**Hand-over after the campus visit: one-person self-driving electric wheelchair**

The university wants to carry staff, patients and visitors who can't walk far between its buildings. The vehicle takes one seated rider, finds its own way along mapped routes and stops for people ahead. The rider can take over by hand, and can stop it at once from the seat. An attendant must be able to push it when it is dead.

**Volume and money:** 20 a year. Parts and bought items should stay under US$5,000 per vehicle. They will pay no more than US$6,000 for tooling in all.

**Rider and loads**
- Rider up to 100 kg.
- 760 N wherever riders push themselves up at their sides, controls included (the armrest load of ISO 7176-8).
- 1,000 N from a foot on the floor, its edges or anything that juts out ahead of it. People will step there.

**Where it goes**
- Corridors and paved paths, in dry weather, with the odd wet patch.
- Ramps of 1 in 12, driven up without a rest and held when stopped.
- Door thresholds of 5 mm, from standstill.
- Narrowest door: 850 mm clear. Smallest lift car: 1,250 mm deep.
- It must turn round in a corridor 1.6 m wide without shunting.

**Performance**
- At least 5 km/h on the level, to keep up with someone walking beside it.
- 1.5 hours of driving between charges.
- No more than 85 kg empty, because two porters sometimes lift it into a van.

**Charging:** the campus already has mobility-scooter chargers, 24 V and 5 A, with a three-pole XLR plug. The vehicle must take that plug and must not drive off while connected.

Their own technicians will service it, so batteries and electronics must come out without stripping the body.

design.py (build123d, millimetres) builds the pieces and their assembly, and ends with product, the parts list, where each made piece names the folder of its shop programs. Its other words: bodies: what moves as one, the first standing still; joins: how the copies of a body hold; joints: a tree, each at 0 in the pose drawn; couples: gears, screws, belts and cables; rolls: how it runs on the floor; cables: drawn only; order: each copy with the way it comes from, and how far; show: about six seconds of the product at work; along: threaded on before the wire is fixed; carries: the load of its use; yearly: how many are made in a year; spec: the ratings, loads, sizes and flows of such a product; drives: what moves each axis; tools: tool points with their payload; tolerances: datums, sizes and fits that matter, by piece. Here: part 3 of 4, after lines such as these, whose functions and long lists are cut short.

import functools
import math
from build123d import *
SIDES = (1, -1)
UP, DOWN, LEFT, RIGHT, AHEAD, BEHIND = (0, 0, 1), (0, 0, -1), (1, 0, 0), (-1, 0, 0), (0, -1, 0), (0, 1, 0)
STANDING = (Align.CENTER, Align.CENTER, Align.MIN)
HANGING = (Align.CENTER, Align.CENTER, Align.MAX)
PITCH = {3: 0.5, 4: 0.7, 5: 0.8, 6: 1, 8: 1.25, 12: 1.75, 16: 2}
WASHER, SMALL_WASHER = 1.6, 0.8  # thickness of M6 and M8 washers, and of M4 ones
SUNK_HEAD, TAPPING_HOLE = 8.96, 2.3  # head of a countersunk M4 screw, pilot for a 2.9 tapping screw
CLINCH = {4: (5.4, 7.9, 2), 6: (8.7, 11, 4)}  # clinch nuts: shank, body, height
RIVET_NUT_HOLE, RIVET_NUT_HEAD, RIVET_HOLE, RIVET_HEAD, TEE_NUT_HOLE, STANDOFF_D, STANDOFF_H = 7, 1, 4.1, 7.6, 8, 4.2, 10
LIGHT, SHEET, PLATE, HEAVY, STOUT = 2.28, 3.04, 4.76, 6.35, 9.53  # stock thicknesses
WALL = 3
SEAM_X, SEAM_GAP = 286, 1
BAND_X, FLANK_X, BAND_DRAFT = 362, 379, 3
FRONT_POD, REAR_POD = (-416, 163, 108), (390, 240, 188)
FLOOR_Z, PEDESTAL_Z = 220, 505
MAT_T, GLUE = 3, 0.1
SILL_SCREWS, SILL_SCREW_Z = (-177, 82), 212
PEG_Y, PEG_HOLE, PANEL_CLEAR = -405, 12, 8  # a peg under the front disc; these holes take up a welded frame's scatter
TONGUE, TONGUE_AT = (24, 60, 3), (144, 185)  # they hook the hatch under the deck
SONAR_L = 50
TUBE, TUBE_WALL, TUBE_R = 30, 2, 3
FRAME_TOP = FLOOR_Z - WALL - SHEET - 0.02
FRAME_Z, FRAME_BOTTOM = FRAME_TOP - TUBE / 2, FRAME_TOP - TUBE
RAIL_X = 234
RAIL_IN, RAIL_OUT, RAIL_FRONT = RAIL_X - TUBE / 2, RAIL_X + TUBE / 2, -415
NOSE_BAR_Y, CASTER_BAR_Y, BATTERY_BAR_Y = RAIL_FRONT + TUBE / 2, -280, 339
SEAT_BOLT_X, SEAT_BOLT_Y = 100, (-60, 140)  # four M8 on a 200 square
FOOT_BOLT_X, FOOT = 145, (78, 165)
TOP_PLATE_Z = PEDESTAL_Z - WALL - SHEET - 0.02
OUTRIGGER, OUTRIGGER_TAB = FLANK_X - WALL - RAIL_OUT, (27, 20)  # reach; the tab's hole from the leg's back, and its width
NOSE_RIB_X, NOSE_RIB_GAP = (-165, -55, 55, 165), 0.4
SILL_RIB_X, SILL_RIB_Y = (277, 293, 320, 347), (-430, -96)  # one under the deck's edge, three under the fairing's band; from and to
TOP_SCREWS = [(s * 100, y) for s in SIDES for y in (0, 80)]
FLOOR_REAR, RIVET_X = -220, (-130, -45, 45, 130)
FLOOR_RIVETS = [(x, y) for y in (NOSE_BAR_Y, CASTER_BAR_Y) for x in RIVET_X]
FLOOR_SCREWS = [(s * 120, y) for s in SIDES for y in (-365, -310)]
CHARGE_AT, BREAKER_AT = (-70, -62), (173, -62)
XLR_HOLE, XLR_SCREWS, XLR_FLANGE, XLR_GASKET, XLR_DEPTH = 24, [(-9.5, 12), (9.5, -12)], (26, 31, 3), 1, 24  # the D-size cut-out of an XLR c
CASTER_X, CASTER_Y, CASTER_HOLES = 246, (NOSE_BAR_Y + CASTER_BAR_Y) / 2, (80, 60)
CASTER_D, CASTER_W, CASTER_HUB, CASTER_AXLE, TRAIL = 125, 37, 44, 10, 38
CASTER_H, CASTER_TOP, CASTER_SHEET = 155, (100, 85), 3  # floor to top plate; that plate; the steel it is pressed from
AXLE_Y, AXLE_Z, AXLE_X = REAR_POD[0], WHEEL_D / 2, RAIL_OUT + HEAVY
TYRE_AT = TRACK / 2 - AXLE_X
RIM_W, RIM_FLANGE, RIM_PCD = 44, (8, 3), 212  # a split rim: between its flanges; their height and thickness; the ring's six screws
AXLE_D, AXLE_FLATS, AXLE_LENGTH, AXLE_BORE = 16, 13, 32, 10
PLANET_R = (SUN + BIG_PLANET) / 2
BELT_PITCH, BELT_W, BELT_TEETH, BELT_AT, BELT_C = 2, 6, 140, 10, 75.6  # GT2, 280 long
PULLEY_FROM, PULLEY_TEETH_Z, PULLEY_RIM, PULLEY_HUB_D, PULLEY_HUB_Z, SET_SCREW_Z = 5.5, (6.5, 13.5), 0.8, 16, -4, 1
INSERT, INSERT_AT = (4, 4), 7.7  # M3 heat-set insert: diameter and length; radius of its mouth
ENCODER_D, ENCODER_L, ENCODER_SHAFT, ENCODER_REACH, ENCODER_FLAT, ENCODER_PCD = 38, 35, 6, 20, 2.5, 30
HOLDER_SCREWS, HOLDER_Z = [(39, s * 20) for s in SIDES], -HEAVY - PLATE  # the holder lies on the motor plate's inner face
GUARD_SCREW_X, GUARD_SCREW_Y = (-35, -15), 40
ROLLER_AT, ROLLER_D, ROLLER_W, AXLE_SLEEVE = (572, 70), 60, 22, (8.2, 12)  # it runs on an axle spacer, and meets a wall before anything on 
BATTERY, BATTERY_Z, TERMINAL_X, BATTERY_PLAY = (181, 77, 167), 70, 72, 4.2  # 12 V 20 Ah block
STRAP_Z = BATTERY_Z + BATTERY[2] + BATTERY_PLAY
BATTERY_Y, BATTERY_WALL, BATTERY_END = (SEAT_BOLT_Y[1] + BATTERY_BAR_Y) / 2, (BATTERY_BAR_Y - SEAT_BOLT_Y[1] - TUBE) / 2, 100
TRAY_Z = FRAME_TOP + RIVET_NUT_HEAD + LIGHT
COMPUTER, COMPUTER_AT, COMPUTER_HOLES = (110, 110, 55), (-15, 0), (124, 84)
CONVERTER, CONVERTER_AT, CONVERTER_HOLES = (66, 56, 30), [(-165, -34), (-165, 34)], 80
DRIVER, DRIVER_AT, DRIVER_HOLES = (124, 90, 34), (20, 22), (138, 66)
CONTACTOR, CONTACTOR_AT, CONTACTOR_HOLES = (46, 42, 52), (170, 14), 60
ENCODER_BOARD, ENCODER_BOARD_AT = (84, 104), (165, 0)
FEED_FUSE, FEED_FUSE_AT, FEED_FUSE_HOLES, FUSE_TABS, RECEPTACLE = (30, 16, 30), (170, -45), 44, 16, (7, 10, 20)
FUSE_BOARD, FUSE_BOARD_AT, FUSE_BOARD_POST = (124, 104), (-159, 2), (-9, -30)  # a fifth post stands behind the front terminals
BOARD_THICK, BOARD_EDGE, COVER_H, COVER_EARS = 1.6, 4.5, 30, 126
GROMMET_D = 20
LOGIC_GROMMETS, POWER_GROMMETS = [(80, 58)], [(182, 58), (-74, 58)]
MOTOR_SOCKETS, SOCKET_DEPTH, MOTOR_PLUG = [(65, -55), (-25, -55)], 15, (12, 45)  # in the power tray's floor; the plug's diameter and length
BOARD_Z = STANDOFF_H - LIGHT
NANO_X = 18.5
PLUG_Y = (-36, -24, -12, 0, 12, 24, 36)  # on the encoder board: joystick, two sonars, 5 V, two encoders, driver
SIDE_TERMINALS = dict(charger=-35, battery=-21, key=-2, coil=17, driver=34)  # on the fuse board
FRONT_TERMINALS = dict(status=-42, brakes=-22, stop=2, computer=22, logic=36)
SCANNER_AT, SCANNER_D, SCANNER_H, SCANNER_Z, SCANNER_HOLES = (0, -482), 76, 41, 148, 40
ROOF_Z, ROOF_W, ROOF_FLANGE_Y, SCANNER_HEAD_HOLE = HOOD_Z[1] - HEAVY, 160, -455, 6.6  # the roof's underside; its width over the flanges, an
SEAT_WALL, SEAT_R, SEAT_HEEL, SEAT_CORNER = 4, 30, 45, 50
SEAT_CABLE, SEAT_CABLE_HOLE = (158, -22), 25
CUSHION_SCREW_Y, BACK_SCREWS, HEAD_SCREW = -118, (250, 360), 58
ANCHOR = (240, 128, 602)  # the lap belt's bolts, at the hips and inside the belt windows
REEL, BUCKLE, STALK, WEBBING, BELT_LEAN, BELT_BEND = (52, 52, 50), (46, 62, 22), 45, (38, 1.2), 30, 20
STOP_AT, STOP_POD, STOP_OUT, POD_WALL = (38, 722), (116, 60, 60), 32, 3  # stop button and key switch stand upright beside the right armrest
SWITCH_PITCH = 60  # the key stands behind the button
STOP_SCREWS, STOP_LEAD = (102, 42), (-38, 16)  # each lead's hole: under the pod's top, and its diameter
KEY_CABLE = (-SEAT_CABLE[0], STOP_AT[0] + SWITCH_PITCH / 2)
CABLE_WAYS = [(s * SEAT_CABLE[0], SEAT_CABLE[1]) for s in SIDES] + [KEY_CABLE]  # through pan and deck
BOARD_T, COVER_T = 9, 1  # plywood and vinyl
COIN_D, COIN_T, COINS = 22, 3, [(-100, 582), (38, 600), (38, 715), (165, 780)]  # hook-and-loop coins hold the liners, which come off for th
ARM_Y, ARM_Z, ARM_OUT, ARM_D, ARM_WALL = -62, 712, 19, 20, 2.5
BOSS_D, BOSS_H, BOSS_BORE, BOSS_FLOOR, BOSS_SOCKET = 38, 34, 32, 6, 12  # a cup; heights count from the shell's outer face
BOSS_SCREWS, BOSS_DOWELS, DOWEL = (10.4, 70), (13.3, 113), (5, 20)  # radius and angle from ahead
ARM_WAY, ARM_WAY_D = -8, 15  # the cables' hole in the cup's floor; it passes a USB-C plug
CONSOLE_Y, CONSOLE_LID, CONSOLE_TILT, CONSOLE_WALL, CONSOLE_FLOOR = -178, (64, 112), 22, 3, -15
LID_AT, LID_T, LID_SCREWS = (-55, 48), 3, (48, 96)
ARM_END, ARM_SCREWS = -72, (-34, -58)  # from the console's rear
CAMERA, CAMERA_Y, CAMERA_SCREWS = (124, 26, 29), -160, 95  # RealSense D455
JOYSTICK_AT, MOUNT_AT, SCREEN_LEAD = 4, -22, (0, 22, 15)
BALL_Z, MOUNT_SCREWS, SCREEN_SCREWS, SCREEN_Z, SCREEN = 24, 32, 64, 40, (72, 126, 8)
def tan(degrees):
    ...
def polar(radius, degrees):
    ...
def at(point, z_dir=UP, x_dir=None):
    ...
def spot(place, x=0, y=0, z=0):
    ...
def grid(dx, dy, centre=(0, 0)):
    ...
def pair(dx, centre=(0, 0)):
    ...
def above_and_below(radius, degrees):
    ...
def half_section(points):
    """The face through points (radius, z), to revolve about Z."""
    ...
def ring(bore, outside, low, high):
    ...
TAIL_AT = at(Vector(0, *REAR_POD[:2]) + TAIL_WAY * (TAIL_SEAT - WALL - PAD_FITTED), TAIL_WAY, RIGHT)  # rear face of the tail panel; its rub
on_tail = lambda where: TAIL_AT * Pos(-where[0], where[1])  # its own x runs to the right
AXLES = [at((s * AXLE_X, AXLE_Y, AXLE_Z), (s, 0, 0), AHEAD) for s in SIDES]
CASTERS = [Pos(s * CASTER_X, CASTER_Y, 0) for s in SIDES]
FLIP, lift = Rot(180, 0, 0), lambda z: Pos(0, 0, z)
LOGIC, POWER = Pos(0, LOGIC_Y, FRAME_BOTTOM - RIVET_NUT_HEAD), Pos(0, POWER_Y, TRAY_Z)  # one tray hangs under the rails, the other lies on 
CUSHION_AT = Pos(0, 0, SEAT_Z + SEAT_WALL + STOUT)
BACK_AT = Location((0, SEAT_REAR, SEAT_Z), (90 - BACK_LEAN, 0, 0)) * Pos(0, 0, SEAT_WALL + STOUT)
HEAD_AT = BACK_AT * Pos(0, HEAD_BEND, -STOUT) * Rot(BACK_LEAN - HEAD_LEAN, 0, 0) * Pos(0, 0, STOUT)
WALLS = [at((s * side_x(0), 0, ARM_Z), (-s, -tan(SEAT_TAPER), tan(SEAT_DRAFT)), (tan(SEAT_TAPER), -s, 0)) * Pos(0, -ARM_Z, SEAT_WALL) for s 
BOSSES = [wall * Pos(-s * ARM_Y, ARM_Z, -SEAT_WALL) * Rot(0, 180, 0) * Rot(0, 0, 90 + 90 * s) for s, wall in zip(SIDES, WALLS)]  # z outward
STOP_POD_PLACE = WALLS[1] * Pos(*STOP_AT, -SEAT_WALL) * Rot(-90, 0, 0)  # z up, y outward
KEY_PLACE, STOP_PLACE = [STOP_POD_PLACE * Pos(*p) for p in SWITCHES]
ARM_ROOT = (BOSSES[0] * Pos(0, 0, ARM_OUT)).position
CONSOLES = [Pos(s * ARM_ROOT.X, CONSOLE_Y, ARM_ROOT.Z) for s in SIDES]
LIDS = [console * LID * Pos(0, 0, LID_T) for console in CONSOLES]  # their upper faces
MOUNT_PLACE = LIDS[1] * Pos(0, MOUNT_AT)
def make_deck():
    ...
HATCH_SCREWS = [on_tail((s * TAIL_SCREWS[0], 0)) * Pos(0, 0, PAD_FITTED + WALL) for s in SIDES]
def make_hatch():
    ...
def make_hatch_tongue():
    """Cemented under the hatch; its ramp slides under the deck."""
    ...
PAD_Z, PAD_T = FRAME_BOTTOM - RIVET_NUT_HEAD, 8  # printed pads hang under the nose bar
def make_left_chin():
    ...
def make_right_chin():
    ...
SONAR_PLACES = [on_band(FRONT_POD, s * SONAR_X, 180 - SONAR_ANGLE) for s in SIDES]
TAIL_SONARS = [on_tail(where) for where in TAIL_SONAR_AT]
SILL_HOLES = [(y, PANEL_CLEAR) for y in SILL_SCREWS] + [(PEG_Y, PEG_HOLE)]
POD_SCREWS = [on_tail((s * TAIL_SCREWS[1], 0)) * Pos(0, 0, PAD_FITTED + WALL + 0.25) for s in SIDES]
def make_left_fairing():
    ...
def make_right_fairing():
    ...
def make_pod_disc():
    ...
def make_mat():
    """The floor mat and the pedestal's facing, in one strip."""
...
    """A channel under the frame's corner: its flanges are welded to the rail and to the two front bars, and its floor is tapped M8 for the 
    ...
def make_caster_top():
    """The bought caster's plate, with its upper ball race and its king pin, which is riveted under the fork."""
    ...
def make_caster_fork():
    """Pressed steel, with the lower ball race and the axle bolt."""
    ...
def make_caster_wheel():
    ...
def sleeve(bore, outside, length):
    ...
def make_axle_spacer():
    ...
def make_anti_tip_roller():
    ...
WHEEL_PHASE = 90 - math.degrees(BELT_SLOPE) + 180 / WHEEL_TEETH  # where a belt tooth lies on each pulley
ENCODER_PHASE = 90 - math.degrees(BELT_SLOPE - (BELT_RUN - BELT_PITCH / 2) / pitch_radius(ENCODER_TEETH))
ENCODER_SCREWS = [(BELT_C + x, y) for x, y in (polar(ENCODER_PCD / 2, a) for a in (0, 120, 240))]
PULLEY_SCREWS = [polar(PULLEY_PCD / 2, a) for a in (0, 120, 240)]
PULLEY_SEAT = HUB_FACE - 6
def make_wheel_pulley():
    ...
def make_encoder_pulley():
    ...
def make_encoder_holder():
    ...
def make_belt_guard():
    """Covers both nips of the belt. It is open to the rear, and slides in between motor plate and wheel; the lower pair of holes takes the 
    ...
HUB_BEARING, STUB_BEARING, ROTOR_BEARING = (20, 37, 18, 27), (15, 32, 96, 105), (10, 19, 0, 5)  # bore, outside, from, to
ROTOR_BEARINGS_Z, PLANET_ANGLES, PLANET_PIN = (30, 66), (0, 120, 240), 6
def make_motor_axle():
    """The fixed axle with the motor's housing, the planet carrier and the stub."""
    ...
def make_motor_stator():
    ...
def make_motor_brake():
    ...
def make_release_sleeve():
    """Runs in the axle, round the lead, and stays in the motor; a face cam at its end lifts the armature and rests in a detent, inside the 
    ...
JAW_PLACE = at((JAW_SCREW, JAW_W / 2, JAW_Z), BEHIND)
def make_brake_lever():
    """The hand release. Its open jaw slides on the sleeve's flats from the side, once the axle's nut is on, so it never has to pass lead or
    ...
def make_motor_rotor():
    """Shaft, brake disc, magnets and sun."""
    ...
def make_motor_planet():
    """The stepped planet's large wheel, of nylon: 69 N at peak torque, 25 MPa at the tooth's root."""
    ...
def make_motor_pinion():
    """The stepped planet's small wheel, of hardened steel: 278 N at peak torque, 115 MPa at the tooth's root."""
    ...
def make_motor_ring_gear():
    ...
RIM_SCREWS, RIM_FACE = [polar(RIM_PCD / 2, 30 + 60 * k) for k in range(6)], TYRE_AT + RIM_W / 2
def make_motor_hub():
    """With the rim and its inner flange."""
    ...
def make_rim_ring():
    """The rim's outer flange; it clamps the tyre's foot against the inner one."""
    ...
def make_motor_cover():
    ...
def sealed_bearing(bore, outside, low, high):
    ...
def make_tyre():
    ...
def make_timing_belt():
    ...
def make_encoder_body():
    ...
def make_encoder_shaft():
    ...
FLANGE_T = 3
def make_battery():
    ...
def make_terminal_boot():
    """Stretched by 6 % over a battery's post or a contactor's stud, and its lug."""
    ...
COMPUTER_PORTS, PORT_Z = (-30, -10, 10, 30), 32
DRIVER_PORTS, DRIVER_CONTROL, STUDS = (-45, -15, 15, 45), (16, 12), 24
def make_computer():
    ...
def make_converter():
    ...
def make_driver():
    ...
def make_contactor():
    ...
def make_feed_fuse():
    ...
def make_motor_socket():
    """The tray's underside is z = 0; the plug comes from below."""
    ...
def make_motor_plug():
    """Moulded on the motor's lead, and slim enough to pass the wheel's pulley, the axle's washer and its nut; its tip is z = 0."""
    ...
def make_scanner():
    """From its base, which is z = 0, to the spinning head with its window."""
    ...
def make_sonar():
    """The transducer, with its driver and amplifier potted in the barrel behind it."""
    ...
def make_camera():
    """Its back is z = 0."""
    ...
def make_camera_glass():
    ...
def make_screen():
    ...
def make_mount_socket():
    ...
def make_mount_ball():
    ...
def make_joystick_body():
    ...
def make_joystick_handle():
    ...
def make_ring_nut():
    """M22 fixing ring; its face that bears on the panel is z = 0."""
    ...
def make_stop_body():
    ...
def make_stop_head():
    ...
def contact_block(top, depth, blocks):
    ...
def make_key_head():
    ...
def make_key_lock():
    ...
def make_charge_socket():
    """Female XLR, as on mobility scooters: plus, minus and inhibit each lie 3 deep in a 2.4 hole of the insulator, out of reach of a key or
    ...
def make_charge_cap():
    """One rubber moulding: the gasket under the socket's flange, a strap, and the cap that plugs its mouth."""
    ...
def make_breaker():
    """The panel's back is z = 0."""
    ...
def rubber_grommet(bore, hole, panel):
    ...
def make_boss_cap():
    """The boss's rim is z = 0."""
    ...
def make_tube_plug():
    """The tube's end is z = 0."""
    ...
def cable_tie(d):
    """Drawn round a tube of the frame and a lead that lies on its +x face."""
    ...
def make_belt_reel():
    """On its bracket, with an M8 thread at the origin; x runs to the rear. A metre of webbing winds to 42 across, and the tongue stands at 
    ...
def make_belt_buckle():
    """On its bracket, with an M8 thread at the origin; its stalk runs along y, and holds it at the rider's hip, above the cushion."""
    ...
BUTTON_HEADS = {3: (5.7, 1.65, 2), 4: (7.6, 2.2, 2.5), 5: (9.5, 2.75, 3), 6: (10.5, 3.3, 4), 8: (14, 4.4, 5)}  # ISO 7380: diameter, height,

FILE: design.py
@functools.cache
def button_screw(d, length):
    head, height, key = BUTTON_HEADS[d]
    with BuildPart() as screw:
        revolve(half_section([(0, -length), (d / 2, -length), (d / 2, 0), (head / 2, 0), (head / 2, 0.15 * height), (0.42 * head, 0.55 * height), (0.36 * d + 0.2, height), (0, height)]), Axis.Z)
        with BuildSketch(Plane.XY.offset(height)):
            RegularPolygon(key / 2, 6, major_radius=False)
        extrude(amount=-0.6 * height, mode=Mode.SUBTRACT)
    return screw.part


@functools.cache
def hexagon_nut(d, flats, height, collar=0):
    with BuildPart() as nut:
        with BuildSketch():
            RegularPolygon(flats / 2, 6, major_radius=False)
        extrude(amount=height)
        if collar:
            revolve(ring(0, 0.9 * flats, height, height + collar), Axis.Z)
        Hole(d / 2)
    return nut.part


@functools.cache
def hexagon_bolt(length):
    """ISO 4017 M8."""
    with BuildPart() as bolt:
        with BuildSketch():
            RegularPolygon(6.5, 6, major_radius=False)
        extrude(amount=5.3)
        Cylinder(4, length, align=HANGING)
    return bolt.part


def tapping_screw(length):
    with BuildPart() as screw:
        revolve(half_section([(0, -length), (1.45, -length), (1.45, 0), (2.75, 0), (2.75, 1.4), (1.8, 2.4), (0, 2.4)]), Axis.Z)
        with Locations((0, 0, 2.4)), PolarLocations(0, 2, angular_range=180):
            Box(3, 0.7, 1.4, align=HANGING, mode=Mode.SUBTRACT)
    return screw.part


def make_countersunk_screw():
    """ISO 10642 M4x10."""
    with BuildPart() as screw:
        revolve(half_section([(0, -10), (2, -10), (2, 2 - SUNK_HEAD / 2), (SUNK_HEAD / 2, 0), (0, 0)]), Axis.Z)
        with BuildSketch():
            RegularPolygon(1.25, 6, major_radius=False)
        extrude(amount=-1.5, mode=Mode.SUBTRACT)
    return screw.part


def make_set_screw():
    with BuildPart() as screw:
        Cylinder(1.5, 5, align=HANGING)
        with BuildSketch():
            RegularPolygon(0.75, 6, major_radius=False)
        extrude(amount=-1.9, mode=Mode.SUBTRACT)
    return screw.part


def make_insert():
    with BuildPart() as insert:
        revolve(ring(3, INSERT[0], -INSERT[1], 0), Axis.Z)
    return insert.part


def clinch_nut(size):
    shank, body, height = CLINCH[size]
    with BuildPart() as nut:
        revolve(half_section([(size / 2, -0.9), (shank / 2, -0.9), (shank / 2, 0), (body / 2, 0), (body / 2, height), (size / 2, height)]), Axis.Z)
    return nut.part


def make_rivet_nut():
    """M5, as set in the tube's wall."""
    with BuildPart() as nut:
        revolve(half_section([(2.5, -9), (3.45, -9), (3.45, -TUBE_WALL - 1.4), (4.4, -TUBE_WALL - 1.2), (4.4, -TUBE_WALL), (3.45, -TUBE_WALL), (3.45, 0), (5, 0), (5, RIVET_NUT_HEAD),
                              (2.8, RIVET_NUT_HEAD), (2.8, -TUBE_WALL), (2.5, -TUBE_WALL)]), Axis.Z)
    return nut.part


def make_blind_rivet():
    """Countersunk, as set."""
    grip = SHEET + TUBE_WALL
    with BuildPart() as rivet:
        revolve(half_section([(1.2, 0), (RIVET_HEAD / 2, 0), (2, 2 - RIVET_HEAD / 2), (2, -grip), (2.9, -grip - 0.1), (2.9, -grip - 1.6), (2.1, -grip - 4), (1.2, -grip - 4)]), Axis.Z)
    return rivet.part


def make_tee_nut():
    with BuildPart() as nut:
        revolve(half_section([(3, -7.7), (3.85, -7.7), (3.85, 0), (9.5, 0), (9.5, 1.3), (3, 1.3)]), Axis.Z)
    return nut.part


def make_peg():
    """ISO 4762 M6x8; its head is the peg."""
    with BuildPart() as screw:
        revolve(half_section([(0, -8), (3, -8), (3, 0), (5, 0), (5, 5.4), (4.5, 6), (0, 6)]), Axis.Z)
        with BuildSketch(Plane.XY.offset(6)):
            RegularPolygon(2.5, 6, major_radius=False)
        extrude(amount=-3.3, mode=Mode.SUBTRACT)
    return screw.part


def make_thumb_screw():
    with BuildPart() as screw:
        revolve(half_section([(0, -16), (3, -16), (3, 0), (6, 0), (6, 10), (12, 10), (12, 15), (0, 15)]), Axis.Z)
        with Locations((0, 0, 10)), PolarLocations(12, 24):
            Cylinder(0.6, 5, align=STANDING, mode=Mode.SUBTRACT)
    return screw.part


def make_dowel():
    """ISO 8734 5 m6 x 20."""
    with BuildPart() as pin:
        Cylinder(DOWEL[0] / 2, DOWEL[1], align=STANDING)
        chamfer(pin.edges().filter_by(GeomType.CIRCLE), 0.5)
    return pin.part


def make_coin():
    with BuildPart() as coin:
        Cylinder(COIN_D / 2, COIN_T, align=STANDING)
    return coin.part


# ---------------------------------------------------------------- wiring
def lead(d, corners, colour="black", first="frame", radius=None):
    """A cable along a line of corners, each bent as gently as its neighbours allow."""
    points = [Vector(c) for c in corners]
    ways = [(b - a).normalized() for a, b in zip(points, points[1:])]
    halves = [0, *(tan(a.get_angle(b) / 2) for a, b in zip(ways, ways[1:])), 0]
    fits = [(b - a).length / (p + q + 1e-9) for a, b, p, q in zip(points, points[1:], halves, halves[1:])]
    through = [(points[0], ways[0])]
    for k in range(1, len(ways)):
        back = min(radius or 6 * d, fits[k - 1], fits[k]) * halves[k]
        through += [(points[k] - ways[k - 1] * back, ways[k - 1]), (points[k] + ways[k] * back, ways[k])]
    through.append((points[-1], ways[-1]))
    through = [a for a, b in zip(through, through[1:]) if (a[0] - b[0]).length > 0.5] + through[-1:]
    return {"d": d, "finish": colour + " rubber", "through": [["frame" if k else first, [round(v, 2) for v in p], [round(v, 3) for v in w]] for k, (p, w) in enumerate(through)]}


def upright(point, z):
    return point[0], point[1], z


def arch(start, end, z):
    return [start, upright(start, z), upright(end, z), end]


BATTERIES = [Pos(0, BATTERY_Y + s * BATTERY[1] / 2, BATTERY_Z) for s in SIDES]
COMPUTER_PLACE, DRIVER_PLACE, CONTACTOR_PLACE = LOGIC * Pos(*COMPUTER_AT), POWER * Pos(*DRIVER_AT), POWER * Pos(*CONTACTOR_AT)
ENCODER_BOARD_PLACE, FUSE_BOARD_PLACE = LOGIC * Pos(*ENCODER_BOARD_AT, BOARD_Z), POWER * Pos(*FUSE_BOARD_AT, BOARD_Z)
FEED_FUSE_PLACE, SOCKET_PLACES = POWER * Pos(*FEED_FUSE_AT), [POWER * Pos(*p, -LIGHT) for p in MOTOR_SOCKETS]
UNDER_FRAME, UNDER_TRAY, OVER_TRAYS = FRAME_BOTTOM - 12, FRAME_BOTTOM - 30, TRAY_Z + 80
ENCODER_TIE_Y, SONAR_TIE_Y, TAIL_TIE_Y = 232, -208, 280

post = lambda battery, s: spot(BATTERIES[battery], s * TERMINAL_X, 0, BATTERY[2] + 8)
stud = lambda s: spot(CONTACTOR_PLACE, s * STUDS / 2, 0, CONTACTOR[2] + 8)
fuse_tab = lambda s: spot(FEED_FUSE_PLACE, s * FUSE_TABS / 2, 0, FEED_FUSE[2] + RECEPTACLE[2])
port = lambda s, k, out=0: spot(COMPUTER_PLACE, s * (COMPUTER[0] / 2 + 6 + out), COMPUTER_PORTS[k], PORT_Z)
phase = lambda k, out=0: spot(DRIVER_PLACE, DRIVER_PORTS[k], -DRIVER[1] / 2 - 4 - out, 20)
plug = lambda k, out=0: spot(ENCODER_BOARD_PLACE, -ENCODER_BOARD[0] / 2 + 1 - out, PLUG_Y[k], BOARD_THICK + 2.5)
side_terminal = lambda k, out=0, y=0: spot(FUSE_BOARD_PLACE, FUSE_BOARD[0] / 2 - 1.5 + out, SIDE_TERMINALS[k] + y, BOARD_THICK + 4)
front_terminal = lambda k, out=0, x=0: spot(FUSE_BOARD_PLACE, FRONT_TERMINALS[k] + x, -FUSE_BOARD[1] / 2 + 1.5 - out, BOARD_THICK + 4)
converter = lambda k, x, y, z: spot(LOGIC * Pos(*CONVERTER_AT[k]), x, y, z)
behind_panel = lambda where, x, depth: spot(on_tail(where), x, 0, -depth)
grommet = lambda tray, where, x=0: spot(tray, where[0] + x, where[1])


def down_the_wall(s, y, z, side):
    """From a place behind a liner, under the cushion and through the deck's grommet into the pedestal."""
    wall, hollow, lane = WALLS[SIDES.index(s)], RIB_Z + 3.2, SEAT_CABLE[1] + 2.1 * side
    return [spot(wall, -s * y, z, 3.5), spot(wall, -s * y, hollow + 22, 3.5), spot(wall, -s * y, hollow, 25), (s * SEAT_CABLE[0], lane, hollow), (s * SEAT_CABLE[0], lane, PEDESTAL_Z - 50)]

def down_the_arm(s, side):
    """From a console's sleeve along the tube, through the boss's floor, and out of the bracket's slot."""
    boss, rise = BOSSES[SIDES.index(s)], 2.1 * side
    return [(s * ARM_ROOT.X, ARM_ROOT.Y - ARM_WAY, ARM_ROOT.Z + rise), upright(spot(boss, ARM_WAY, 0, -SEAT_WALL - 3.5), ARM_Z + rise), *down_the_wall(s, SEAT_CABLE[1] + rise, ARM_Z + rise, side)]


def stop_lead():
    return lead(4, [spot(STOP_PLACE, 0, -19, STOP_LEAD[0] + 2), *down_the_wall(-1, STOP_AT[0] - SWITCH_PITCH / 2, STOP_AT[1] + STOP_LEAD[0] + 2, 1), (-146, 120, PEDESTAL_Z - 90), (-146, 300, OVER_TRAYS),
                    upright(front_terminal("stop", 18), TRAY_Z + 50), front_terminal("stop", 18), front_terminal("stop")], radius=13)


def key_lead():
    """Four cores of 1 mm2, behind the right liner and through a grommet of their own."""
    y, z, hollow, end = KEY_CABLE[1], STOP_AT[1] + STOP_LEAD[0] + 4, RIB_Z + 5, side_terminal("key", 22)
    return lead(6, [spot(KEY_PLACE, 0, -19, z - STOP_AT[1]), spot(WALLS[1], y, z, 6), spot(WALLS[1], y, hollow + 14, 6), spot(WALLS[1], y, hollow, 20), (*KEY_CABLE, hollow), (*KEY_CABLE, PEDESTAL_Z - 60),
                    (KEY_CABLE[0], 300, OVER_TRAYS + 50), upright(end, OVER_TRAYS + 50), end, side_terminal("key")], radius=19)


def motor_leads(s, k):
    """From the axle by a drip loop up to its plug. From the socket to the driver's plug: three phase wires of 2.5 mm2, and one lead for Hall sensors and release switch. From the socket to the brake's terminal."""
    socket = SOCKET_PLACES[SIDES.index(s)]
    end, brake = spot(socket, 0, 0, -1 - MOTOR_PLUG[1]), spot(socket, 0, -7, 9)
    to_driver = lambda d, x, colour: lead(d, [spot(socket, x, 0, 9), upright(spot(socket, x), phase(k)[2]), spot(Pos(phase(k)), x)], colour)
    return [lead(7, [(s * (AXLE_X - AXLE_LENGTH + 10), AXLE_Y, AXLE_Z), (s * 170, AXLE_Y, AXLE_Z), upright(end, AXLE_Z - 12), end], radius=30),
            *[to_driver(3, 3.5 * n - 6, colour) for n, colour in enumerate(("yellow", "green", "blue"))], to_driver(4, 5, "black"),
            lead(3, [*arch(brake, front_terminal("brakes", 22, 5 * s), TRAY_Z + 40 + 2 * s), front_terminal("brakes", 0, 5 * s)])]


def encoder_lead(s, k):
    y, hole = AXLE_Y - BELT_C, grommet(LOGIC, LOGIC_GROMMETS[0], 2.2 * s)
    on_rail = [(s * (RAIL_IN - 2), ENCODER_TIE_Y + dy, FRAME_Z) for dy in (30, -30)]
    return lead(4, [(s * (AXLE_X + HOLDER_Z - ENCODER_L), y, AXLE_Z), (s * 182, y, AXLE_Z), *on_rail, (s * 196, 172, UNDER_TRAY), upright(hole, UNDER_TRAY), upright(hole, plug(k)[2]), (hole[0], *plug(k)[1:]), plug(k)])


def sonar_lead(s, k):
    """Over the front outrigger and along the rail, which keeps it out of the caster's sweep."""
    place, lane, across = SONAR_PLACES[SIDES.index(s)], 82 - 6 * k, SONAR_TIE_Y + 40
    on_rail = [(s * (RAIL_OUT + 8), y, FRAME_TOP + 1) for y in (RAIL_FRONT, CASTER_Y - 20)] + [(s * (RAIL_OUT + 2), SONAR_TIE_Y + dy, FRAME_Z) for dy in (-60, 22)]
    return lead(4, [spot(place, 0, 0, -SONAR_L), spot(place, 0, 0, -SONAR_L - 14), *on_rail, (s * (RAIL_OUT + 6), across, UNDER_FRAME - 3), (lane, across, UNDER_FRAME - 3),
                    (lane, across + 36, UNDER_FRAME - 3), (lane, -100, TRAY_Z + 24), (lane, -44, TRAY_Z + 24), (lane, -14, plug(k)[2]), (lane, *plug(k)[1:]), plug(k)])


def tail_sonar_lead(s):
    """Along the rail's underside, over the brake lever, and in beside the encoders' leads to a second row of plugs on the encoder board."""
    place, (u, v) = TAIL_SONARS[SIDES.index(s)], LOGIC_GROMMETS[0]
    hole, ends = spot(LOGIC, u + 2.2 * s, v + 4.2), [spot(ENCODER_BOARD_PLACE, x, 24 + 6 * s, z) for x, z in ((-32, 11), (-14, 7))]
    under_rail = [(s * RAIL_X, TAIL_TIE_Y + dy, FRAME_BOTTOM - 2) for dy in (150, -30)]
    return lead(4, [spot(place, 0, 0, -SONAR_L), spot(place, 0, 0, -SONAR_L - 14), (place.position.X, 480, FRAME_BOTTOM - 8), *under_rail, (s * 205, 172, UNDER_TRAY - 6),
                    upright(hole, UNDER_TRAY - 6), upright(hole, ends[0][2]), (hole[0], *ends[0][1:]), *ends])


def charge_lead():
    """Two cores of 1 mm2."""
    hole, ahead, end = grommet(POWER, POWER_GROMMETS[1], -2), behind_panel(CHARGE_AT, 2, 54), side_terminal("charger", 34)
    return lead(5, [behind_panel(CHARGE_AT, 2, XLR_DEPTH), ahead, upright(ahead, UNDER_FRAME - 10), upright(hole, UNDER_FRAME - 10), *arch(hole, end, TRAY_Z + 46)[1:], side_terminal("charger")])


def inhibit_lead():
    """The charge socket's third pole bars the drives while the charger is plugged in."""
    hole, ahead, end = grommet(POWER, POWER_GROMMETS[1], 3), behind_panel(CHARGE_AT, -3, 54), spot(DRIVER_PLACE, -DRIVER[0] / 2 - 4, 0, 20)
    return lead(3, [behind_panel(CHARGE_AT, -3, XLR_DEPTH), ahead, upright(ahead, UNDER_FRAME), upright(hole, UNDER_FRAME), upright(hole, end[2]), (hole[0], *end[1:]), end])


def breaker_lead(start, s, z):
    """Over the power tray, down through its grommet, and back to one tab of the breaker."""
    return lead(6, [*arch(start, upright(grommet(POWER, POWER_GROMMETS[0], 3.3 * s), behind_panel(BREAKER_AT, 0, 90)[2]), z), behind_panel(BREAKER_AT, -9 * s, SHEET + 41)], "red", radius=19)


def converter_feed(k, name):
    end = converter(k, 0, 0, CONVERTER[2])
    return lead(4, [front_terminal(name), *arch(front_terminal(name, 18), end, TRAY_Z + 62)])


def to_the_power_tray(d, lane, *last):
    """From the encoder board's last plug, over the batteries."""
    start, z = plug(6, 20), OVER_TRAYS + 30 + lane
    return lead(d, [plug(6), start, upright(start, z), (40 + lane, 110, z), (40 + lane, 300, z), upright(last[0], z), *last])


def harness():
    left, right = CONSOLES
    control = spot(DRIVER_PLACE, -DRIVER[0] / 2 - 4, *DRIVER_CONTROL)
    return [
        lead(6, arch(post(0, -1), post(1, -1), OVER_TRAYS - 20), "red"),
        breaker_lead(post(1, 1), 1, OVER_TRAYS + 17),
        breaker_lead(stud(1), -1, OVER_TRAYS + 6),
        lead(6, [*arch(stud(-1), phase(2, 34), OVER_TRAYS + 10), phase(2)], "red"),
        lead(6, [*arch(post(0, 1), phase(1, 34), OVER_TRAYS - 10), phase(1)]),
        lead(6, arch(stud(1), fuse_tab(1), OVER_TRAYS + 4), "red"),
        lead(3, [*arch(fuse_tab(-1), side_terminal("battery", 16, 2.5), OVER_TRAYS + 24), side_terminal("battery", 0, 2.5)], "red"),
        lead(3, [*arch(post(0, 1), side_terminal("battery", 16, -2.5), OVER_TRAYS), side_terminal("battery", 0, -2.5)]),
        lead(4, [spot(CONTACTOR_PLACE, -CONTACTOR[0] / 2, 0, 24), *arch(spot(CONTACTOR_PLACE, -50, 0, 24), side_terminal("coil", 16), TRAY_Z + 56), side_terminal("coil")]),
        lead(4, [side_terminal("driver"), side_terminal("driver", 15), (control[0] - 15, *control[1:]), control]),
        charge_lead(),
        inhibit_lead(),
        stop_lead(),
        key_lead(),
        *[converter_feed(k, name) for k, name in enumerate(("computer", "logic"))],
        lead(4, [converter(0, CONVERTER[0] / 2, -2, 20), converter(0, 55, -2, 20), port(-1, 0, 20), port(-1, 0)]),
        lead(4, [converter(1, CONVERTER[0] / 2, 0, 20), *arch(converter(1, 58, 0, 20), plug(3, 24), TRAY_Z + 72), plug(3)]),
        *motor_leads(1, 3), *motor_leads(-1, 0),
        *[encoder_lead(s, k) for s, k in ((1, 4), (-1, 5))],
        *[sonar_lead(s, k) for s, k in ((1, 1), (-1, 2))],
        *[tail_sonar_lead(s) for s in SIDES],
        to_the_power_tray(4, 0, *(spot(DRIVER_PLACE, DRIVER[0] / 2 + out, 0, 20) for out in (22, 4))),
        to_the_power_tray(3, -5, front_terminal("status", 18), front_terminal("status")),
        lead(4, [port(1, 2), port(1, 2, 20), *(spot(ENCODER_BOARD_PLACE, x, 0, z) for x, z in ((-58, 11), (-32, 11), (-14, 7), (NANO_X - 22, 7)))]),
        lead(4, [(0, SCANNER_AT[1] + SCANNER_D / 2, SCANNER_Z - 6), (0, RAIL_FRONT + TUBE, SCANNER_Z - 6), (0, CASTER_BAR_Y - TUBE, UNDER_FRAME), (0, FLOOR_REAR + 20, UNDER_FRAME), (64, -100, TRAY_Z + 24),
                 (64, -44, TRAY_Z + 24), port(1, 0, 18), port(1, 0)]),
        lead(4, [spot(left, 0, CAMERA_Y, 2.1), *down_the_arm(1, 1), upright(port(1, 1, 20), OVER_TRAYS + 30), port(1, 1, 20), port(1, 1)], radius=13),
        lead(4, [spot(LIDS[0], 0, JOYSTICK_AT - 11, -20), spot(LIDS[0], 0, -42, -20), spot(left, 0, -102, -2.1), *down_the_arm(1, -1), upright(plug(0, 22), OVER_TRAYS + 30), plug(0, 22), plug(0)], radius=13),
        lead(4, [spot(MOUNT_PLACE, 24, 8, SCREEN_Z), spot(MOUNT_PLACE, 24, 8, SCREEN_Z - 13), *[spot(LIDS[1], *SCREEN_LEAD[:2], z) for z in (16, -14)], spot(LIDS[1], 0, -42, -20), spot(right, 0, -102, -2.1), *down_the_arm(-1, -1),
                 upright(port(-1, 1, 20), OVER_TRAYS + 50), port(-1, 1, 20), port(-1, 1)], first="screen", radius=13),
    ]


# ---------------------------------------------------------------- assembly
def places(spots, z=0, on=Pos(), turned=Pos()):
    return [on * Pos(x, y, z) * turned for x, y in spots]


def put(part, *where):
    """One copy at each place."""
    return [place * part for group in where for place in (group if isinstance(group, list) else [group])]


def on_each(bases, *local):
    return [base * place for base in bases for place in local]


SEAT_BOLTS = [(s * SEAT_BOLT_X, y) for y in SEAT_BOLT_Y for s in SIDES]
FOOT_BOLTS = [(s * FOOT_BOLT_X, y) for y in SEAT_BOLT_Y for s in SIDES]
STRAP_BOLTS = [(0, SEAT_BOLT_Y[1]), (0, BATTERY_BAR_Y)]
HANGER_SCREWS = [(x, NOSE_BAR_Y) for x in sorted(HANGER_X, key=abs)]
side_pads = lambda y, z: [at((0, BATTERY_Y + s * y, z), (0, s, 0), LEFT) for s in SIDES]
TRAY_PADS = on_each(BATTERIES, *(at((s * (BATTERY[0] / 2 + BATTERY_PLAY), 0, BATTERY[2] / 2), (s, 0, 0), BEHIND) for s in SIDES)) + side_pads(BATTERY_WALL - SHEET, BATTERY_Z + 16)
STRAP_PADS = on_each(BATTERIES, lift(STRAP_Z - BATTERY_Z)) + side_pads(BATTERY[1] + BATTERY_PLAY, FRAME_TOP + 14)
CASTER_BOLTS = on_each(CASTERS, *places(grid(*CASTER_HOLES), CASTER_H - CASTER_SHEET, turned=FLIP))
OUTRIGGERS = [[at((s * RAIL_OUT, y + OUTRIGGER_TAB[0], SILL_SCREW_Z), AHEAD, LEFT) for y, _ in SILL_HOLES] for s in SIDES]
SILL_RIBS = [at((s * x - SHEET / 2, 0, -max(x - SEAM_X, 0) * tan(BAND_DRAFT)), LEFT, BEHIND) for s in SIDES for x in SILL_RIB_X]
on_sill = lambda ys, x: [at((s * x, y, SILL_SCREW_Z), (s, 0, 0)) for s in SIDES for y in ys]
CASTER_AXLES = [caster * at((0, TRAIL, CASTER_D / 2), LEFT) for caster in CASTERS]
ENCODERS = on_each(AXLES, Pos(BELT_C, 0, 0))
ENCODER_TURN, WHEEL_TURN = Rot(0, 0, ENCODER_PHASE), Rot(0, 0, WHEEL_PHASE)
ROLLERS = [at((s * AXLE_X, *ROLLER_AT), (s, 0, 0)) for s in SIDES]
RIB_X = [Pos(s * SEAT_BOLT_X, 0, 0) for s in SIDES]
PAD_SCREWS = on_each(RIB_X, CUSHION_AT * Pos(0, CUSHION_SCREW_Y), *(BACK_AT * Pos(0, v) for v in BACK_SCREWS))  # each on its rib's face
HEAD_SCREWS = on_each(RIB_X, HEAD_AT * Pos(0, HEAD_SCREW))
BELT_BOLTS = [at((s * (ANCHOR[0] - HEAVY), *ANCHOR[1:]), (-s, 0, 0), (0, -s, 0)) for s in SIDES]  # on the brackets' inner faces
PLANETS = on_each(AXLES, *(Pos(*polar(PLANET_R, a)) for a in PLANET_ANGLES))
FROM_BEHIND = Pos(0, 0, -STOUT - SEAT_WALL) * FLIP
SCANNER_PLACE = Pos(*SCANNER_AT, SCANNER_Z) * FLIP
CAMERA_PLACE = CONSOLES[0] * at((0, CAMERA_Y, 0), AHEAD, LEFT)
JOYSTICK_PLACE = LIDS[0] * Pos(0, JOYSTICK_AT)
CHARGE_PLACE, BREAKER_PLACE = on_tail(CHARGE_AT) * lift(XLR_GASKET), on_tail(BREAKER_AT)
STANDOFFS = places(board_holes(ENCODER_BOARD, ENCODER_BOARD_AT), 0, LOGIC) + places(board_holes(FUSE_BOARD, FUSE_BOARD_AT), 0, POWER)
CASE_SCREWS = places(LOGIC_SCREWS, 0, LOGIC) + places(POWER_SCREWS, 0, POWER)
TRAY_BOLTS = places(TRAY_SCREWS, -LIGHT, LOGIC, FLIP) + places(TRAY_SCREWS, 0, POWER)
PANEL_SCREWS = on_sill(SILL_SCREWS, FLANK_X) + places(TOP_SCREWS, PEDESTAL_Z)
ARM_BOLTS = on_each(BOSSES, *places(above_and_below(*BOSS_SCREWS), BOSS_FLOOR))
CONSOLE_SCREWS = places([(0, y) for y in ARM_SCREWS], CONSOLE_FLOOR, turned=FLIP)

if __name__ == "__main__":
    assembly = Compound(children=[
        *put(make_rail(), places(pair(2 * RAIL_X), FRAME_Z, turned=Rot(0, 0, 90))),  # Rail
        Pos(0, NOSE_BAR_Y, FRAME_Z) * make_nose_bar(),  # Nose bar-1
        Pos(0, CASTER_BAR_Y, FRAME_Z) * make_caster_bar(),  # Caster bar-1
        *put(make_cross_bar(), places([(0, y) for y in (*SEAT_BOLT_Y, BATTERY_BAR_Y)], FRAME_Z)),  # Cross bar
        *put(make_nose_rib(), [at((x - PLATE / 2, 0, 0), LEFT, BEHIND) for x in NOSE_RIB_X]),  # Nose rib
        *put(make_motor_plate(), [at((x, AXLE_Y, AXLE_Z), LEFT, BEHIND) for x in (RAIL_OUT, -AXLE_X)]),  # Motor plate
        *put(make_left_outrigger(), OUTRIGGERS[0]),  # Left outrigger
        *put(make_right_outrigger(), OUTRIGGERS[1]),  # Right outrigger
        *put(make_sill_rib(), SILL_RIBS),  # Sill rib
        TAIL_AT * make_tail_panel(),  # Tail panel-1
        Pos(0, BATTERY_Y, 0) * make_battery_tray(),  # Battery tray-1
        *put(make_pedestal_foot(), [Pos(0, y, FRAME_TOP) * Rot(0, 0, 90 - 90 * s) for y in SEAT_BOLT_Y for s in SIDES]),  # Pedestal foot
        *put(make_post(), places(SEAT_BOLTS, FRAME_TOP + HEAVY, turned=Rot(0, -90, 0))),  # Post
        lift(TOP_PLATE_Z) * make_top_plate(),  # Top plate-1
        *put(make_seat_boss(), places(SEAT_BOLTS, SHOULDER_Z)),  # Seat boss
        *put(make_seat_washer(), places(SEAT_BOLTS, SHOULDER_Z)),  # Seat washer
        *put(make_frame_bush(), places(FOOT_BOLTS + STRAP_BOLTS, FRAME_TOP)),  # Frame bush
        *put(hexagon_bolt(20), places(FOOT_BOLTS, FRAME_TOP + HEAVY), places(STRAP_BOLTS, FRAME_TOP + SHEET)),  # Bolt M8x20
        *put(make_tube_plug(), [at((x, RAIL_FRONT, FRAME_Z), AHEAD, LEFT) for x, _ in pair(2 * RAIL_X)]),  # Tube plug
        lift(FRAME_TOP) * make_floor_plate(),  # Floor plate-1
        *put(make_blind_rivet(), places(FLOOR_RIVETS, FRAME_TOP + SHEET)),  # Blind rivet
        *put(clinch_nut(6), places(TOP_SCREWS, TOP_PLATE_Z, turned=FLIP), places(TAIL_NUTS, -SHEET, TAIL_AT, FLIP)),  # Clinch nut M6
        *put(make_rivet_nut(), on_each(TRAY_BOLTS, lift(-LIGHT - RIVET_NUT_HEAD)), places(HANGER_SCREWS, FRAME_BOTTOM, turned=FLIP)),  # Rivet nut

        *put(make_caster_plate(), CASTERS),  # Caster plate
        *put(make_caster_top(), CASTERS),  # Caster top
        *put(make_caster_fork(), CASTERS),  # Caster fork
        *put(make_caster_wheel(), CASTER_AXLES),  # Caster wheel
        *put(hexagon_bolt(16), on_each(CASTER_BOLTS, lift(WASHER))),  # Caster bolt
        *put(make_axle_spacer(), ROLLERS),  # Axle spacer
        *put(hexagon_nut(8, 13, 6.8, 2.4), on_each(ROLLERS, FLIP * lift(HEAVY + WASHER))),  # Lock nut
        *put(make_anti_tip_roller(), ROLLERS),  # Anti-tip roller
        *put(sleeve(8.4, 16, WASHER), on_each(ROLLERS, lift(ROLLER_W), FLIP * lift(HEAVY)), CASTER_BOLTS),  # Washer M8
        *put(hexagon_bolt(45), on_each(ROLLERS, lift(ROLLER_W + WASHER))),  # Roller bolt

        *put(make_motor_axle(), AXLES),  # Motor axle
        *put(make_motor_stator(), AXLES),  # Motor stator
        *put(make_motor_brake(), AXLES),  # Motor brake
        *put(make_release_sleeve(), AXLES),  # Release sleeve
        *put(make_brake_lever(), AXLES),  # Brake lever
        *put(button_screw(4, 20), on_each(AXLES, JAW_PLACE)),  # Screw M4x20
        *put(make_motor_rotor(), AXLES),  # Motor rotor
        *put(sealed_bearing(*ROTOR_BEARING), on_each(AXLES, *map(lift, ROTOR_BEARINGS_Z))),  # Rotor bearing
        *put(make_motor_planet(), PLANETS),  # Motor planet
        *put(make_motor_pinion(), PLANETS),  # Motor pinion
        *put(make_motor_ring_gear(), AXLES),  # Motor ring gear
        *put(sealed_bearing(*HUB_BEARING), AXLES),  # Hub bearing
        *put(sealed_bearing(*STUB_BEARING), AXLES),  # Stub bearing
        *put(make_motor_hub(), AXLES),  # Motor hub
        *put(make_motor_cover(), AXLES),  # Motor cover
        *put(make_tyre(), on_each(AXLES, lift(TYRE_AT))),  # Tyre
        *put(make_rim_ring(), AXLES),  # Rim ring
        *put(button_screw(5, 12), on_each(AXLES, *places(RIM_SCREWS, RIM_FACE + RIM_FLANGE[1]))),  # Rim screw
        *put(sleeve(17, 30, 3), on_each(AXLES, FLIP * lift(HEAVY))),  # Axle washer
        *put(hexagon_nut(16, 24, 14.8, 4.8), on_each(AXLES, FLIP * lift(HEAVY + 3))),  # Axle nut
        *put(make_wheel_pulley(), on_each(AXLES, WHEEL_TURN)),  # Wheel pulley
        *put(button_screw(4, 12), on_each(AXLES, *places(PULLEY_SCREWS, PULLEY_SEAT, WHEEL_TURN, FLIP))),  # Screw M4x12
        *put(make_encoder_holder(), on_each(AXLES, lift(HOLDER_Z))),  # Encoder holder
        *put(sleeve(4.3, 9, SMALL_WASHER), on_each(AXLES, *places(HOLDER_SCREWS, HOLDER_Z, turned=FLIP)), on_each(CONSOLES[1:], *CONSOLE_SCREWS)),  # Washer M4
        *put(button_screw(4, 12), on_each(AXLES, *places(HOLDER_SCREWS, HOLDER_Z - SMALL_WASHER, turned=FLIP))),  # Screw M4x12
        *put(make_encoder_body(), on_each(ENCODERS, lift(HOLDER_Z))),  # Encoder
        *put(make_encoder_shaft(), on_each(ENCODERS, lift(HOLDER_Z) * ENCODER_TURN)),  # Encoder shaft
        *put(button_screw(3, 10), on_each(AXLES, *places(ENCODER_SCREWS, -HEAVY))),  # Screw M3x10
        *put(make_encoder_pulley(), on_each(ENCODERS, ENCODER_TURN)),  # Encoder pulley
        *put(make_insert(), on_each(ENCODERS, ENCODER_TURN * at((INSERT_AT, 0, SET_SCREW_Z), LEFT))),  # Insert
        *put(make_set_screw(), on_each(ENCODERS, ENCODER_TURN * at((ENCODER_FLAT + 5, 0, SET_SCREW_Z), LEFT))),  # Set screw
        *put(make_timing_belt(), on_each(AXLES, lift(BELT_AT))),  # Timing belt
        *put(make_belt_guard(), AXLES),  # Belt guard
        *put(tapping_screw(16), [axle * Pos(x, s * GUARD_SCREW_Y, -HEAVY) * FLIP for s, axle in zip(SIDES, AXLES) for x in GUARD_SCREW_X]),  # Guard screw

        *put(make_battery(), BATTERIES),  # Battery
        Pos(0, BATTERY_Y, 0) * make_battery_strap(),  # Battery strap-1
        *put(make_battery_pad(), TRAY_PADS, STRAP_PADS),  # Battery pad
        *put(make_terminal_boot(), on_each(BATTERIES, *places(pair(2 * TERMINAL_X), BATTERY[2])), places(pair(STUDS), CONTACTOR[2], CONTACTOR_PLACE)),  # Terminal boot
        *put(cable_tie(4), [at((s * RAIL_X, y, FRAME_Z), BEHIND, (s * face, 0, 0)) for y, face in ((ENCODER_TIE_Y, -1), (SONAR_TIE_Y, 1)) for s in SIDES],
             [at((s * RAIL_X, TAIL_TIE_Y, FRAME_Z), BEHIND, DOWN) for s in SIDES]),  # Sensor lead tie
        LOGIC * make_logic_tray(),  # Logic tray-1
        POWER * make_power_tray(),  # Power tray-1
        *put(button_screw(5, 12), TRAY_BOLTS),  # Screw M5x12
        *put(clinch_nut(4), on_each(CASE_SCREWS, FLIP * lift(LIGHT)), places(FLOOR_SCREWS, FRAME_TOP, turned=FLIP)),  # Clinch nut M4
        *put(button_screw(4, 8), on_each(CASE_SCREWS, lift(FLANGE_T))),  # Screw M4x8
        *put(sleeve(3, STANDOFF_D, STANDOFF_H), on_each(STANDOFFS, lift(-LIGHT))),  # Standoff
        *put(button_screw(3, 8), on_each(STANDOFFS, lift(BOARD_Z + BOARD_THICK))),  # Screw M3x8
        *put(rubber_grommet(15, GROMMET_D, LIGHT), places(LOGIC_GROMMETS, 0, LOGIC), places(POWER_GROMMETS, 0, POWER)),  # Grommet
        COMPUTER_PLACE * make_computer(),  # Computer-1
        LOGIC * Pos(*CONVERTER_AT[0]) * make_converter(),  # Converter 16 V-1
        LOGIC * Pos(*CONVERTER_AT[1]) * make_converter(),  # Converter 5 V-1
        ENCODER_BOARD_PLACE * make_encoder_board(),  # Encoder board-1
        LOGIC * Pos(*ENCODER_BOARD_AT) * make_board_cover(),  # Board cover-1
        DRIVER_PLACE * make_driver(),  # Motor driver-1
        CONTACTOR_PLACE * make_contactor(),  # Contactor-1
        FUSE_BOARD_PLACE * make_fuse_board(),  # Fuse board-1
        POWER * Pos(*FUSE_BOARD_AT) * make_fuse_cover(),  # Fuse cover-1
        FEED_FUSE_PLACE * make_feed_fuse(),  # Feed fuse-1
        *put(make_motor_socket(), SOCKET_PLACES),  # Motor socket
        *put(make_ring_nut(), on_each(SOCKET_PLACES, lift(LIGHT) * FLIP)),  # Motor socket nut
        *put(make_motor_plug(), on_each(SOCKET_PLACES, lift(-1))),  # Motor plug
        CHARGE_PLACE * make_charge_socket(),  # Charge socket-1
        CHARGE_PLACE * make_charge_cap(),  # Charge socket cap-1
        *put(button_screw(3, 8), places(XLR_SCREWS, XLR_FLANGE[2], CHARGE_PLACE)),  # Screw M3x8
        BREAKER_PLACE * lift(-SHEET) * make_breaker(),  # Breaker-1
        BREAKER_PLACE * hexagon_nut(11, 14, 2.5),  # Breaker nut-1
        make_scanner_bracket(),  # Scanner bracket-1
        make_scanner_hood(),  # Scanner hood-1
        SCANNER_PLACE * make_scanner(),  # Laser scanner-1
        *put(button_screw(3, 10), places(SCANNER_SCREWS, ROOF_Z)),  # Screw M3x10

        make_deck(),  # Deck-1
        *put(rubber_grommet(8.6, SEAT_CABLE_HOLE, WALL), places(CABLE_WAYS, PEDESTAL_Z)),  # Deck grommet

        make_hatch(),  # Hatch-1
        *put(make_hatch_tongue(), places(pair(2 * TONGUE_AT[0], (0, TONGUE_AT[1])), PEDESTAL_Z - WALL - GLUE)),  # Hatch tongue
        make_left_chin(),  # Left chin-1
        make_right_chin(),  # Right chin-1
        make_left_fairing(),  # Left fairing-1
        make_right_fairing(),  # Right fairing-1
        make_mat(),  # Mat-1
        *put(make_pod_disc(), [at((s * (FLANK_X + GLUE), *pod[:2]), (s, 0, 0)) for s in SIDES for pod in (FRONT_POD, REAR_POD)]),  # Pod disc
        *put(make_sonar(), SONAR_PLACES, TAIL_SONARS),  # Sonar
        *put(make_tail_pad(), places(TAIL_NUTS, 0, TAIL_AT)),  # Tail pad
        *put(button_screw(5, 16), places(HOOD_SCREWS, ROOF_Z - PAD_T, turned=FLIP), places(HANGER_SCREWS, PAD_Z - PAD_T, turned=FLIP)),  # Screw M5x16
        *put(make_countersunk_screw(), places(FLOOR_SCREWS, FLOOR_Z)),  # Floor screw
        *put(make_peg(), on_sill([PEG_Y], FLANK_X - WALL)),  # Fairing peg
        *put(sleeve(6.4, 12, WASHER), PANEL_SCREWS, POD_SCREWS, on_each(PAD_SCREWS, FROM_BEHIND)),  # Washer M6
        *put(button_screw(6, 12), on_each(PANEL_SCREWS, lift(WASHER))),  # Screw M6x12
        *put(button_screw(6, 16), on_each(POD_SCREWS, lift(WASHER)), ARM_BOLTS),  # Screw M6x16
        *put(make_thumb_screw(), HATCH_SCREWS),  # Thumb screw
        STOP_POD_PLACE * make_stop_pod(),  # Stop pod-1
        *put(tapping_screw(16), on_each(STOP_SCREW_PLACES, FLIP * lift(SEAT_WALL))),  # Stop pod screw
        STOP_PLACE * make_stop_body(),  # Stop button-1
        STOP_PLACE * make_stop_head(),  # Stop button head-1
        STOP_PLACE * lift(-POD_WALL) * make_ring_nut(),  # Stop button nut-1
        STOP_PLACE * contact_block(-13, 47, 2),  # Stop button contacts-1
        KEY_PLACE * make_key_head(),  # Key switch-1
        KEY_PLACE * make_key_lock(),  # Key-1
        KEY_PLACE * lift(-POD_WALL) * make_ring_nut(),  # Key switch nut-1
        KEY_PLACE * contact_block(-16, 45, 2),  # Key switch contacts-1

        make_seat_shell(),  # Seat shell-1
        *put(make_seat_rib(), RIB_X),  # Seat rib
        Pos(0, TIE_Y, RIB_Z) * make_seat_tie(),  # Seat tie-1
        make_left_arm_bracket(),  # Left arm bracket-1
        make_right_arm_bracket(),  # Right arm bracket-1
        *put(button_screw(8, 30), places(SEAT_BOLTS, RIB_Z + STOUT)),  # Screw M8x30
        *put(make_belt_bracket(), [Pos(0, ANCHOR[1]) * Rot(0, 0, 90 - 90 * s) for s in SIDES]),  # Belt bracket
        BELT_BOLTS[0] * Rot(0, 0, -BELT_LEAN) * make_belt_buckle(),  # Belt buckle-1
        BELT_BOLTS[1] * make_belt_reel(),  # Belt reel-1
        *put(button_screw(8, 16), on_each(BELT_BOLTS, FLIP * lift(HEAVY))),  # Screw M8x16
        *put(make_tee_nut(), on_each(PAD_SCREWS + HEAD_SCREWS, lift(BOARD_T))),  # Tee nut
        *put(button_screw(6, 25), on_each(PAD_SCREWS, FROM_BEHIND * lift(WASHER))),  # Screw M6x25
        *put(button_screw(6, 20), on_each(HEAD_SCREWS, FLIP * lift(STOUT))),  # Screw M6x20
        CUSHION_AT * make_cushion_board(),  # Cushion board-1
        CUSHION_AT * make_cushion_foam(),  # Cushion foam-1
        CUSHION_AT * make_cushion_cover(),  # Cushion cover-1
        BACK_AT * make_backrest_board(),  # Backrest board-1
        BACK_AT * make_backrest_foam(),  # Backrest foam-1
        BACK_AT * make_backrest_cover(),  # Backrest cover-1
        HEAD_AT * make_headrest_board(),  # Headrest board-1
        HEAD_AT * make_headrest_foam(),  # Headrest foam-1
        HEAD_AT * make_headrest_cover(),  # Headrest cover-1
        *put(make_liner_board(), WALLS[0] * lift(COIN_T + BOARD_T) * Rot(0, 180, 0), WALLS[1] * lift(COIN_T)),  # Liner board
        *put(make_coin(), [wall * Pos(-s * y, z) for s, wall in zip(SIDES, WALLS) for y, z in COINS]),  # Liner coin
        WALLS[0] * make_left_liner_foam(),  # Left liner foam-1
        WALLS[0] * make_left_liner_cover(),  # Left liner cover-1
        WALLS[1] * make_right_liner_foam(),  # Right liner foam-1
        WALLS[1] * make_right_liner_cover(),  # Right liner cover-1

        *put(make_arm_boss(), BOSSES),  # Arm boss
        *put(make_arm_tube(), on_each(CONSOLES, Pos(0, ARM_END, 0))),  # Arm tube
        *put(make_dowel(), on_each(BOSSES, *places(above_and_below(*BOSS_DOWELS), BOSS_FLOOR + 1 - DOWEL[1]))),  # Arm dowel
        *put(make_boss_cap(), on_each(BOSSES, lift(BOSS_H))),  # Boss cap
        *put(make_console(), CONSOLES),  # Console
        LIDS[0] * make_joystick_lid(),  # Joystick lid-1
        LIDS[1] * make_screen_lid(),  # Screen lid-1
        *put(tapping_screw(9.5), on_each(LIDS, *places(grid(*LID_SCREWS)))),  # Tapping screw
        JOYSTICK_PLACE * make_joystick_body(),  # Joystick-1
        JOYSTICK_PLACE * make_joystick_handle(),  # Joystick handle-1
        JOYSTICK_PLACE * lift(-LID_T) * make_ring_nut(),  # Joystick nut-1
        CONSOLES[0] * make_camera_bracket(),  # Camera bracket-1
        CAMERA_PLACE * make_camera(),  # Depth camera-1
        CAMERA_PLACE * make_camera_glass(),  # Camera glass-1
        MOUNT_PLACE * make_mount_socket(),  # Mount socket-1
        MOUNT_PLACE * make_mount_ball(),  # Mount ball-1
        MOUNT_PLACE * lift(SCREEN_Z) * make_screen(),  # Screen-1
        *put(button_screw(4, 12), [CONSOLES[0] * screw * lift(PLATE) for screw in CONSOLE_SCREWS]),  # Screw M4x12
        *put(button_screw(4, 10), places(pair(CAMERA_SCREWS), -PLATE, CAMERA_PLACE, FLIP)),  # Screw M4x10
        *put(button_screw(4, 8), places(pair(MOUNT_SCREWS), -LID_T, MOUNT_PLACE, FLIP), places([(0, s * SCREEN_SCREWS / 2) for s in SIDES], SCREEN_Z - FLANGE_T, MOUNT_PLACE, FLIP)),  # Screw M4x8
        *put(button_screw(4, 8), [CONSOLES[1] * screw * lift(SMALL_WASHER) for screw in CONSOLE_SCREWS]),  # Screw M4x8
    ])


# ---------------------------------------------------------------- product
def each(name, first, last=None):
    return [f"{name}-{k}" for k in range(first, (last or first) + 1)]


def ones(*names, copy=1):
    return [f"{name}-{copy}" for name in names]


def made(material, finish, *names):
    return {name: {"folder": name.lower().replace(" ", "_").replace("-", "_"), "material": material, "finish": finish} for name in names}


def unit(name, material, finish, grams, *threads, **more):
    return {"bought": name, "material": material, "finish": finish, "grams": grams, **({"threads": list(threads)} if threads else {}), **more}


def thread(d, start, end, where=(0, 0), male=False, pitch=None):
    return {"male": male, "d": d, "pitch": pitch or PITCH[d], "from": [*where, start], "to": [*where, end]}


def step(copies, way, travel=60):
    return {"put": copies if isinstance(copies, list) else [copies], "from": [round(v, 4) for v in way], "travel": travel}


def brought(copy, *moves):
    return {"put": [copy], "path": [list(move) for move in moves]}


def moved(place, *moves):
    return [[round(b - a, 2) for a, b in zip(spot(place), spot(place, *move))] for move in moves]


def washered(numbers, screw, way, later=0):
    return step([f"Washer M6-{k + later}" for k in numbers], way, 30), step([f"{screw}-{k}" for k in numbers], way, 50)


def group(name, first, *steps):
    return {"group": name, "steps": [{"put": first if isinstance(first, list) else [first]}, *steps]}


def way(place, x=0, y=0, z=1):
    return [round(b - a, 4) for a, b in zip(spot(place), spot(place, x, y, z))]


def hinge(name, on, place, axis, **more):
    return {"name": name, "type": "hinge", "on": on, "moves": name, "at": list(spot(place)), "axis": list(axis), **more}


MOTOR = "planetary geared brushless hub motor 24 V 150 W, 106 rpm, 30 N m, 24:1, with split rim, Hall sensors, spring brake and hand release"
CASTER = "swivel castor with double ball race, top plate 100 x 85, 125 x 37 polyurethane, 155 high, 200 kg"
MOTOR_CONNECTOR = "keyed hub motor connector, 3 x 25 A and 9 signal pins, IP66, panel socket M22"
ENCODER = "incremental encoder 38 mm, 600 pulses, 5-24 V, 6 mm shaft"
STOP, KEY = "latching mushroom emergency stop switch, 22 mm hole, 2 NC, 24 V 6 A", "off-on-start key switch, spring return from start, 22 mm hole, 24 V 10 A"
JOYSTICK, MOUNT = "two-axis Hall joystick 5 V, output 0.5 to 4.5 V, spring-centred, M22 bush with lug", "friction ball mount, 25 mm ball, 2 N m"
DEPTH_CAMERA, SOCKET, BREAKER = "depth camera RealSense D455, USB 5 V 3.5 W", "XLR charge socket, female, 3 poles, 16 A, D-size flange, with tethered sealing cap", "thermal circuit breaker 40 A 50 V DC, push to reset"
STEEL, FRAME_PAINT = "mild steel S235", "black paint"
WHITE, BLACK, VINYL = "#f0ebe8 plastic", "#1c1a1c plastic", "#201d20 rubber"
HANDS = (("left", 1, 1), ("right", 2, -1))  # name, copy, side

PIECES = {
    **made(STEEL, FRAME_PAINT, "Rail", "Nose bar", "Caster bar", "Cross bar", "Nose rib", "Motor plate", "Left outrigger", "Right outrigger", "Tail panel", "Battery tray",
           "Frame bush", "Pedestal foot", "Post", "Top plate", "Seat boss", "Battery strap", "Caster plate", "Sill rib", "Camera bracket", "Scanner bracket"),
    **made(STEEL, "zinc steel", "Axle spacer", "Encoder holder"),
    **made("structural steel S355", FRAME_PAINT, "Seat rib", "Seat tie", "Left arm bracket", "Right arm bracket", "Belt bracket", "Arm boss", "Arm tube"),
    **made("aluminium 5052-H32", "aluminium", "Floor plate", "Logic tray", "Power tray"),
    **made("acetal (POM)", BLACK, "Anti-tip roller"),
    **made("ABS", WHITE, "Deck", "Left fairing", "Right fairing", "Pod disc", "Seat shell"),
    **made("PA12", WHITE, "Left chin", "Right chin"),
    **made("ABS", BLACK, "Hatch", "Hatch tongue", "Joystick lid", "Screen lid"),
    **made("PA12", BLACK, "Console", "Wheel pulley", "Encoder pulley", "Scanner hood", "Stop pod"),
    **made("PETG", BLACK, "Board cover", "Fuse cover", "Belt guard"),
    **made("rubber", "#2a2528 rubber", "Mat", "Tail pad"),
